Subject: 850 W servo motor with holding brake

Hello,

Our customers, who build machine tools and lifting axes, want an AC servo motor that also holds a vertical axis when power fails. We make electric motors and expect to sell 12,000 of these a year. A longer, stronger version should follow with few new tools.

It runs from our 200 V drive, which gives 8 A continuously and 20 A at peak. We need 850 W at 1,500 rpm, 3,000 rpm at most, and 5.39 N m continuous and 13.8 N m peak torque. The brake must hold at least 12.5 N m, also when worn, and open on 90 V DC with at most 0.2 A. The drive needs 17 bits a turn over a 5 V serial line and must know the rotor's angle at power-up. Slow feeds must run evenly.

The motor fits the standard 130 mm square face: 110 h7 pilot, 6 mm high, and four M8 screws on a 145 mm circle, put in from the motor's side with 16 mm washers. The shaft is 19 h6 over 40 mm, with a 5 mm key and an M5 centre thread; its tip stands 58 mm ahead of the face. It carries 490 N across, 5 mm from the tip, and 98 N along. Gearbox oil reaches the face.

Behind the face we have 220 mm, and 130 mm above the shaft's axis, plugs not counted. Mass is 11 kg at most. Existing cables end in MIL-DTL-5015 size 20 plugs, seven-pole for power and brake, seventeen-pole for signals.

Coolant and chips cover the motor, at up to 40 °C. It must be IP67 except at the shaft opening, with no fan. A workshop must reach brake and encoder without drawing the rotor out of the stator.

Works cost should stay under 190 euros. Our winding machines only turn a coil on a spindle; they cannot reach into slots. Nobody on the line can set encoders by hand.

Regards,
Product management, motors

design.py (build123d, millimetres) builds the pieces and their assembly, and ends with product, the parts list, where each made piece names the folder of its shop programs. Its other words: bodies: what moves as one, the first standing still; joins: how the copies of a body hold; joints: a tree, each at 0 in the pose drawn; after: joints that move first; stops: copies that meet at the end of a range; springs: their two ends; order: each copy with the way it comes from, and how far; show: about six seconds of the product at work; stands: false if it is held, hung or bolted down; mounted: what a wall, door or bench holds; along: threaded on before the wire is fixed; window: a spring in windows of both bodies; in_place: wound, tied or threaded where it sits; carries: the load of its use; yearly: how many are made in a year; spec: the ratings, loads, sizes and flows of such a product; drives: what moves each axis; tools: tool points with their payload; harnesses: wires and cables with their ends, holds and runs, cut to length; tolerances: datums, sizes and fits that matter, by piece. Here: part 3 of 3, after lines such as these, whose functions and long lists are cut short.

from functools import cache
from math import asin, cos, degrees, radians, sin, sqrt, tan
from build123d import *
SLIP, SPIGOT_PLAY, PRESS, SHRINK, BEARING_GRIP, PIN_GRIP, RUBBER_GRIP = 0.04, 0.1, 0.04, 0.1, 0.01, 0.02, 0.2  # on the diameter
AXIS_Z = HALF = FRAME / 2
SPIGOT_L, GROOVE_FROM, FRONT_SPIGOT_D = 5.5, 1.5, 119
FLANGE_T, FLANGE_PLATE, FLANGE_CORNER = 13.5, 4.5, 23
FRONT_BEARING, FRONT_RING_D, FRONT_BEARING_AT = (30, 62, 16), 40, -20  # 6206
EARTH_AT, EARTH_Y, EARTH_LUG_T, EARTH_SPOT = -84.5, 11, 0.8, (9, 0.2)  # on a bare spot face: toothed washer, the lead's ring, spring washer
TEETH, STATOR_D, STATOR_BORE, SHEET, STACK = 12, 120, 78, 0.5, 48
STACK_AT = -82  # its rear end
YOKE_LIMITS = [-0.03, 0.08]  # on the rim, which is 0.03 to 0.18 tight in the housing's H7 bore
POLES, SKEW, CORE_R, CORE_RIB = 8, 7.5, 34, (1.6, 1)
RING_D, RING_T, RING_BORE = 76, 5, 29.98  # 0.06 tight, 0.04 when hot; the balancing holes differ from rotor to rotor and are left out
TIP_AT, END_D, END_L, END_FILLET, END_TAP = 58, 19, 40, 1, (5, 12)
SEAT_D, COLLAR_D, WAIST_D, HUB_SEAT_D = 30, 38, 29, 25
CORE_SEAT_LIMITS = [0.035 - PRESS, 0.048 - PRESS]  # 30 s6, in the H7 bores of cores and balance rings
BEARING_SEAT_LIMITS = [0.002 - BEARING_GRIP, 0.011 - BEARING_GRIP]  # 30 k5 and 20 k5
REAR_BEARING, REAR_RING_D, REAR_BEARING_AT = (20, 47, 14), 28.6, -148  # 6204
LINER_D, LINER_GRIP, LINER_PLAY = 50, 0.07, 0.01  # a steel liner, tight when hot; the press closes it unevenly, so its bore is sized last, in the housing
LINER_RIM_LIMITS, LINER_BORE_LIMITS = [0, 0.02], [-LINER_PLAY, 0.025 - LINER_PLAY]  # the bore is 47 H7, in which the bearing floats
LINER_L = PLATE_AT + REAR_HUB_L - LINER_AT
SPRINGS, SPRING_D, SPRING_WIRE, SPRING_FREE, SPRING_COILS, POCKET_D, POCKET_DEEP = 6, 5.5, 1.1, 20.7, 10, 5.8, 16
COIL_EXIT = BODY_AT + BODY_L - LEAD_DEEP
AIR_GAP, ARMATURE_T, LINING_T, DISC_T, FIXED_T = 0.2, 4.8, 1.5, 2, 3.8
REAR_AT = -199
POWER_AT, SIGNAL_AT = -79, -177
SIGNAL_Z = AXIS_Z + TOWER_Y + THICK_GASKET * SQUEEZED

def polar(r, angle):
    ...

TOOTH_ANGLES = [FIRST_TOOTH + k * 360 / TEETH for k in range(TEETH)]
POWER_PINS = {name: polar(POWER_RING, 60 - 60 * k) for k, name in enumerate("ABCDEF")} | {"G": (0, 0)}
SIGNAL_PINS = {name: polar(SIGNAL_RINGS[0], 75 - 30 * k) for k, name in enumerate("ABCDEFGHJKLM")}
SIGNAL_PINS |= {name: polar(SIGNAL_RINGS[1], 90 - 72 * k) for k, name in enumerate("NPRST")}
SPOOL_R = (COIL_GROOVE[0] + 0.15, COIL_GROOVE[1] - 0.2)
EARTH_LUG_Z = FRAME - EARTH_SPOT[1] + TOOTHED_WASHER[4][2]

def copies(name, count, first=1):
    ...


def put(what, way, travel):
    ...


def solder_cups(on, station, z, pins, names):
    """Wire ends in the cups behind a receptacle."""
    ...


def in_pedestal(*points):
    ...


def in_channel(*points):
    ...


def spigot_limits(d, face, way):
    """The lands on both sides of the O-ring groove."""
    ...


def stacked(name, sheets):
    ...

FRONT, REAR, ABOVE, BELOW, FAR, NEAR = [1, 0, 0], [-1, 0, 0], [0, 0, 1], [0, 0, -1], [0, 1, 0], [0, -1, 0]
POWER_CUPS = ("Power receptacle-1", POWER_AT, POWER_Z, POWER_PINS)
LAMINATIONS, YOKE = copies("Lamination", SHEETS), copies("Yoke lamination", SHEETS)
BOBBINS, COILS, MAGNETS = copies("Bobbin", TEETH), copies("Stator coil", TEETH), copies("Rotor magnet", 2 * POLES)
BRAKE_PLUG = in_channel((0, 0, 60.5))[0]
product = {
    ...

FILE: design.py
    "drives": [{"joint": "shaft", "by": ["Stator coil-1", "Rotor magnet-1"], "rated": 5.39, "peak": 13.8, "speed": 18000, "brake": True}],
    # Supplies, all from the servo drive in its own cabinet, which has the fuses, the overload trip and the stop circuit:
    #   U, V, W   inverter, 200 V, 7.1 A rated and 17 A peak: power receptacle A, B, C, phase leads, connection board, coils
    #   earth     power receptacle D and its shell, earth lead, a screw of its own on a bare spot face of the stator housing
    #   brake     rectifier behind the brake relay, 90 V, 0.17 A cold: power receptacle E, F, brake leads, plug under the lid, coil leads
    #   encoder   5 V, 0.1 A on H and G of the encoder receptacle, RS-485 on C and D, frame on J: encoder lead, J1 of its board
    # The phase leads are fed up the slot as the stator goes in, and the encoder lead is soldered before its
    # receptacle is screwed on; each is listed at the step where it is dressed and closed
    "harnesses": [
        {
            "name": "Phase leads",
            "after": "Earth screw-1",
            "ends": {"star": {"board": "Connection board-1", "ref": "J1", "out": [-1, 0, 1], "after": "Connection board-1"}, "cups": solder_cups(*POWER_CUPS, "ABC")},
            "holds": {"sleeve": {"at": in_pedestal((-20, -1.5, 2))[0], "along": ABOVE}},
            "runs": [  # bent up at the board, sleeved and dressed clear of the brake's fixed plate
                {"via": ["star", 18, *in_pedestal((-19.5, -0.5, -11)), "sleeve"], "cover": "sleeve", "dressed": True},
                ["sleeve", 64, *in_pedestal((-21, -1, 14), (-16, -1, 20), (-11, -1, 13), (-4, -1, 6), (4, 0, 10)), "cups"],
            ],
            "wires": [
                ["U", "star.1", "cups.A", "AWG18 red PTFE 600 V", 7.1],
                ["V", "star.2", "cups.B", "AWG18 white PTFE 600 V", 7.1],
                ["W", "star.3", "cups.C", "AWG18 blue PTFE 600 V", 7.1],
            ],
        },
        {
            "name": "Earth lead",
            "after": "Earth screw-1",
            "ends": {
                "frame": {"on": "Earth screw-1", "by": "ring M4", "at": [EARTH_AT, EARTH_Y, EARTH_LUG_Z], "out": NEAR, "row": ABOVE},
                "cups": solder_cups(*POWER_CUPS, "D"),
            },
            "runs": [["frame", 75, *in_pedestal((-5.5, -8, 2), (-12, -8, 6), (-10, -9, 14), (0, -12, 16), (8, -9, 12), (2, -7, 7)), "cups"]],
            "wires": [["PE", "frame.1", "cups.D", "AWG18 green-yellow PTFE 600 V"]],
        },
        {
            "name": "Coil leads",
            "after": "@spool",
            "ends": {
                "coil": {"on": "Brake coil-1", "by": "lead", "at": [COIL_EXIT, 0, AXIS_Z + SPOOL_R[1]], "out": ABOVE, "row": FAR, "pitch": 2.4},
                "plug": {"by": "Micro-Fit 2", "at": BRAKE_PLUG, "out": REAR, "row": ABOVE, "mates": "Brake leads.plug", "after": "Main bolt-1", "fitted_in_place": True},
            },
            "runs": [["coil", 52, *in_channel((5.5, -1, 54), (5, -5.6, 59), (3, -11, 63), (-4, -14, 63), (-11, -8, 63), (-15, -3, 62)), "plug"]],
            "wires": [["BK+", "coil.1", "plug.1", "AWG24 yellow PTFE 600 V", 0.17], ["BK-", "coil.2", "plug.2", "AWG24 black PTFE 600 V", 0.17]],
        },
        {
            "name": "Brake leads",
            "after": "Earth screw-1",
            "ends": {
                "plug": {"by": "Micro-Fit 2", "at": BRAKE_PLUG, "out": FRONT, "row": ABOVE, "mates": "Coil leads.plug", "after": "Main bolt-1"},
                "cups": solder_cups(*POWER_CUPS, "EF"),
            },
            "holds": {"window": {"at": in_channel((13, 2, 54))[0], "along": FRONT}, "slot": {"at": in_pedestal((-16, 2, -2))[0], "along": ABOVE}},
            "runs": [  # sleeved where they pass over armature, disc and fixed plate
                ["plug", 49, *in_channel((15, 4, 63), (9, 9, 63), (2, 10, 63), (1, 5.6, 59), (9, 3, 56)), "window"],
                {"via": ["window", 29, *in_channel((28, 2.5, 54)), "slot"], "cover": "sleeve"},
                ["slot", 65, *in_pedestal((-15, 2.5, 3), (-8, 9, 12), (3, 12, 13), (10, 7, 10), (2, 4, 8), (-5, 3, 11)), "cups"],
            ],
            "wires": [["BK+", "plug.1", "cups.E", "AWG24 yellow PTFE 600 V", 0.17], ["BK-", "plug.2", "cups.F", "AWG24 black PTFE 600 V", 0.17]],
        },
        {
            "name": "Encoder lead",
            "after": "Cover gasket-1",
            "ends": {"board": {"board": "Encoder board-1", "ref": "J1"}, "cups": solder_cups("Encoder receptacle-1", SIGNAL_AT, SIGNAL_Z, SIGNAL_PINS, "CDGHJ")},
            "runs": [{"via": ["board", 100, [REAR_AT + 9, 8, AXIS_Z - 12], [REAR_AT + 10, 20, AXIS_Z + 8], [SIGNAL_AT - 4, 2, AXIS_Z + 34], "cups"], "cover": "twisted"}],
            "wires": [
                ["+5V", "board.1", "cups.H", "AWG26 red PTFE", 0.1],
                ["GND", "board.2", "cups.G", "AWG26 black PTFE", 0.1],
                ["PS", "board.3", "cups.C", "AWG26 blue PTFE", 0.03],
                ["PSN", "board.4", "cups.D", "AWG26 white PTFE", 0.03],
                ["FG", "board.5", "cups.J", "AWG26 green PTFE"],
            ],
        },
    ],
    "tolerances": {
        "Front flange": spigot_limits(FRONT_SPIGOT_D, -FLANGE_T, -1),
        "Brake housing": spigot_limits(STATOR_D, 0, 1),
        "Bearing liner": {"features": [
            {"at": [(LINER_D + LINER_GRIP) / 2, 0, LINER_L / 2], "size": LINER_RIM_LIMITS},
            {"at": [(REAR_BEARING[1] + LINER_PLAY) / 2, 0, LINER_L / 2], "size": LINER_BORE_LIMITS},
        ]},
        "Shaft": {"features": [
            {"at": [(SEAT_D + PRESS) / 2, 0, STACK_AT], "size": CORE_SEAT_LIMITS},
            {"at": [(FRONT_BEARING[0] + BEARING_GRIP) / 2, 0, FRONT_BEARING_AT + FRONT_BEARING[2] / 2], "size": BEARING_SEAT_LIMITS},
            {"at": [(REAR_BEARING[0] + BEARING_GRIP) / 2, 0, REAR_BEARING_AT + REAR_BEARING[2] / 2], "size": BEARING_SEAT_LIMITS},
        ]},
        "Rotor core": {"features": [{"at": [0, SEAT_D / 2, STACK / 4], "size": "H7"}]},
        "Balance ring": {"features": [{"at": [RING_BORE / 2, 0, RING_T / 2], "size": "H7"}]},
        "Yoke lamination": {"features": [{"at": [(STATOR_D + SHRINK) / 2, 0, SHEET / 2], "size": YOKE_LIMITS}]},
    },
    "tools": [{"on": "Shaft-1", "at": [TIP_AT, 0, AXIS_Z], "payload_kg": 50}],
    "carries": [{"on": ["Shaft-1"], "newtons": 490}, {"on": ["Shaft-1"], "newtons": 98, "way": REAR}],
    "stands": False,
    "mounted": ["Front flange-1"],
    "order": [
        stacked("star", LAMINATIONS),
        stacked("yoke", YOKE),
        *[{"group": f"winding {k}", "steps": [{"put": [bobbin]}, {"put": [coil], "in_place": "wound"}]} for k, (bobbin, coil) in enumerate(zip(BOBBINS, COILS), 1)],  # on a spindle, four layers of nine
        {"group": "stator", "steps": [
            {"put": ["@star"]},
            *[put(f"@winding {k}", [0, *polar(1, angle)], 20) for k, angle in enumerate(TOOTH_ANGLES, 1)],
            put("@yoke", FRONT, 65),  # warmed to 120 C, with the star on a mandrel
            put(copies("Phase separator", TEETH), FRONT, 70),
            put("Connection board-1", REAR, 10),
        ]},
        {"group": "flange", "steps": [
            {"put": ["Front flange-1"]},
            put("Front O-ring-1", REAR, 10),
            put(["Front bearing inner-1", "Front bearing outer-1"], REAR, 20),
            put("Bearing clamp-1", REAR, 10),
            put(copies("Clamp washer", 4), REAR, 10),
            put(copies("Clamp screw", 4), REAR, 15),  # 0.6 N m; the clamp bears on the ring and stays clear of the hub
        ]},
        {"group": "rotor", "steps": [
            {"put": ["Shaft-1"]},
            put("Balance ring-1", REAR, 145),
            put("Rotor key-1", FAR, 15),
            put("Rotor core-1", REAR, 140),
            put(MAGNETS[:POLES], REAR, 140),
            put("Rotor core-2", REAR, 115),
            put(MAGNETS[POLES:], REAR, 115),
            put("Balance ring-2", REAR, 90),
            {"put": ["Magnet band-1"], "in_place": "wound"},
            put("@flange", FRONT, 90),  # a tube through the empty seal seat presses on the inner ring
            put("Bearing circlip-1", FRONT, 70),
            put("Hub key-1", FAR, 65),
            put("Brake hub-1", REAR, 80),
            put("Hub circlip-1", REAR, 55),
            put(["Rear bearing inner-1", "Rear bearing outer-1"], REAR, 40),
        ]},
        {"group": "disc", "steps": [{"put": ["Brake disc-1"]}, put("Lining-1", REAR, 5), put("Lining-2", FRONT, 5)]},
        {"group": "brake", "steps": [
            {"group": "spool", "steps": [{"put": ["Brake bobbin-1"]}, {"put": ["Brake coil-1"], "in_place": "wound"}]},
            {"put": ["Magnet body-1"]},
            put("@spool", FRONT, 30),
            {"put": ["Potting-1"], "in_place": "poured"},
            put(copies("Brake spring", SPRINGS), FRONT, 25),
            put(copies("Spacer", 3), FRONT, 15),  # a ground set, chosen to the gauged armature and disc for a gap of 0.20 to 0.23
            put("Armature-1", FRONT, 15),
            put("@disc", FRONT, 15),
            put("Fixed plate-1", FRONT, 10),
            put(copies("Brake screw", 3), FRONT, 25),
        ]},
        {"group": "rear end", "steps": [
            {"put": ["Brake housing-1"]},
            put("Bearing liner-1", FRONT, 50),  # then bored to size, true to the spigot, and washed
            put("Rear O-ring-1", FRONT, 10),
            put("@brake", FRONT, 50),
            put(copies("Body screw", 3), REAR, 20),  # a splined mandrel in the liner then centres the freed disc, and the springs clamp it there
        ]},
        {"group": "reader", "steps": [{"put": ["Encoder board-1"]}, put("Optical head-1", FRONT, 10)]},
        {"group": "cover", "steps": [
            {"put": ["Encoder cover-1"]},
            put("Receptacle gasket-2", ABOVE, 10),
            put(["Encoder receptacle-1", *copies("Signal contact", len(SIGNAL_PINS))], ABOVE, 20),
            put(copies("Receptacle washer", 4, 5), ABOVE, 35),
            put(copies("Receptacle screw", 4, 5), ABOVE, 35),
        ]},
        {"put": ["Stator housing-1"]},
        put("@stator", REAR, 100),  # into the housing at 160 C, on rods that take their bearing from its dowel hole
        {"put": ["Stator resin-1"], "in_place": "poured"},  # on the bare, primed bore, round a mandrel, with slot and threads plugged
        put("Slot grommet-1", ABOVE, 10),
        put("Pedestal gasket-1", ABOVE, 30),
        put("Power pedestal-1", ABOVE, 30),
        put(copies("Ledge washer", 2), ABOVE, 40),
        put([*copies("Floor screw", 2), *copies("Ledge screw", 2)], ABOVE, 40),
        put("Earth lock washer-1", ABOVE, 40),

        put("Earth washer-1", ABOVE, 40),
        put("Earth screw-1", ABOVE, 40),
        put("Receptacle gasket-1", ABOVE, 10),
        put(["Power receptacle-1", *copies("Power contact", len(POWER_PINS))], ABOVE, 20),
        put(copies("Receptacle washer", 4), ABOVE, 35),
        put(copies("Receptacle screw", 4), ABOVE, 35),
        put("Dowel-1", FRONT, 10),
        put("Dowel-2", REAR, 10),
        put("@rotor", FRONT, 165),
        put("@rear end", REAR, 70),  # unpowered; the bearing enters its liner 7 before the hub meets the disc, and the shaft is turned until they mesh
        put(copies("Bolt washer", 4), REAR, 30),
        put(copies("Main bolt", 4), REAR, 170),
        put("Wave washer-1", REAR, 25),
        put("Plate O-ring-1", REAR, 20),
        put("Intermediate plate-1", REAR, 25),
        put(copies("Plate screw", 3), REAR, 25),
        put("Encoder frame-1", REAR, 15),
        put("Encoder hub-1", REAR, 25),
        put("Hub washer-1", REAR, 20),
        put("Hub screw-1", REAR, 35),  # tightened against the closed brake
        put("Code disc-1", REAR, 15),  # centred to 0.005 under a camera while the shaft turns in its own bearings, then fixed by UV light
        put("@reader", REAR, 20),
        put(copies("Board screw", 3), REAR, 35),  # nothing is phased by hand: direct current from U to V holds the rotor, and the board stores the angle read
        put("Cover gasket-1", REAR, 30),
        put("@cover", REAR, 35),
        put(copies("Cover washer", 4), REAR, 40),
        put(copies("Cover screw", 4), REAR, 50),
        put("Lid gasket-1", ABOVE, 55),
        put("Channel lid-1", ABOVE, 55),
        put(copies("Lid washer", 4), ABOVE, 60),
        put(copies("Lid screw", 4), ABOVE, 60),
        put("Oil seal-1", FRONT, 65),
        put("Output key-1", FAR, 65),
        put("Nameplate-1", ABOVE, 55),
    ],
    "show": [
        {"move": {"brake": AIR_GAP}, "seconds": 0.4},
        {"move": {"shaft": 90}, "seconds": 0.8},
        {"move": {"shaft": 180}, "seconds": 0.8},
        {"move": {"shaft": 1170}, "seconds": 2.4},
        {"move": {"shaft": 720}, "seconds": 1.4},
        {"move": {"brake": 0}, "seconds": 0.4},
    ],
    "spec": {
        "size": [257, 130, 182],
        "grams": 9600,
        "volts": 200,
        "watts": 850,
        "ip": 67,  # with both plugs on, and but for the shaft opening
        "mates": [["Front flange-1", "PCD 145"], ["Shaft-1", "M5"]],
        "loads": [{"joint": "shaft", "newton_metres": 13.8}, {"on": "Shaft-1", "newtons": 490, "way": [0, 0, -1], "at": [TIP_AT - 5, 0, AXIS_Z]}],
    },
}
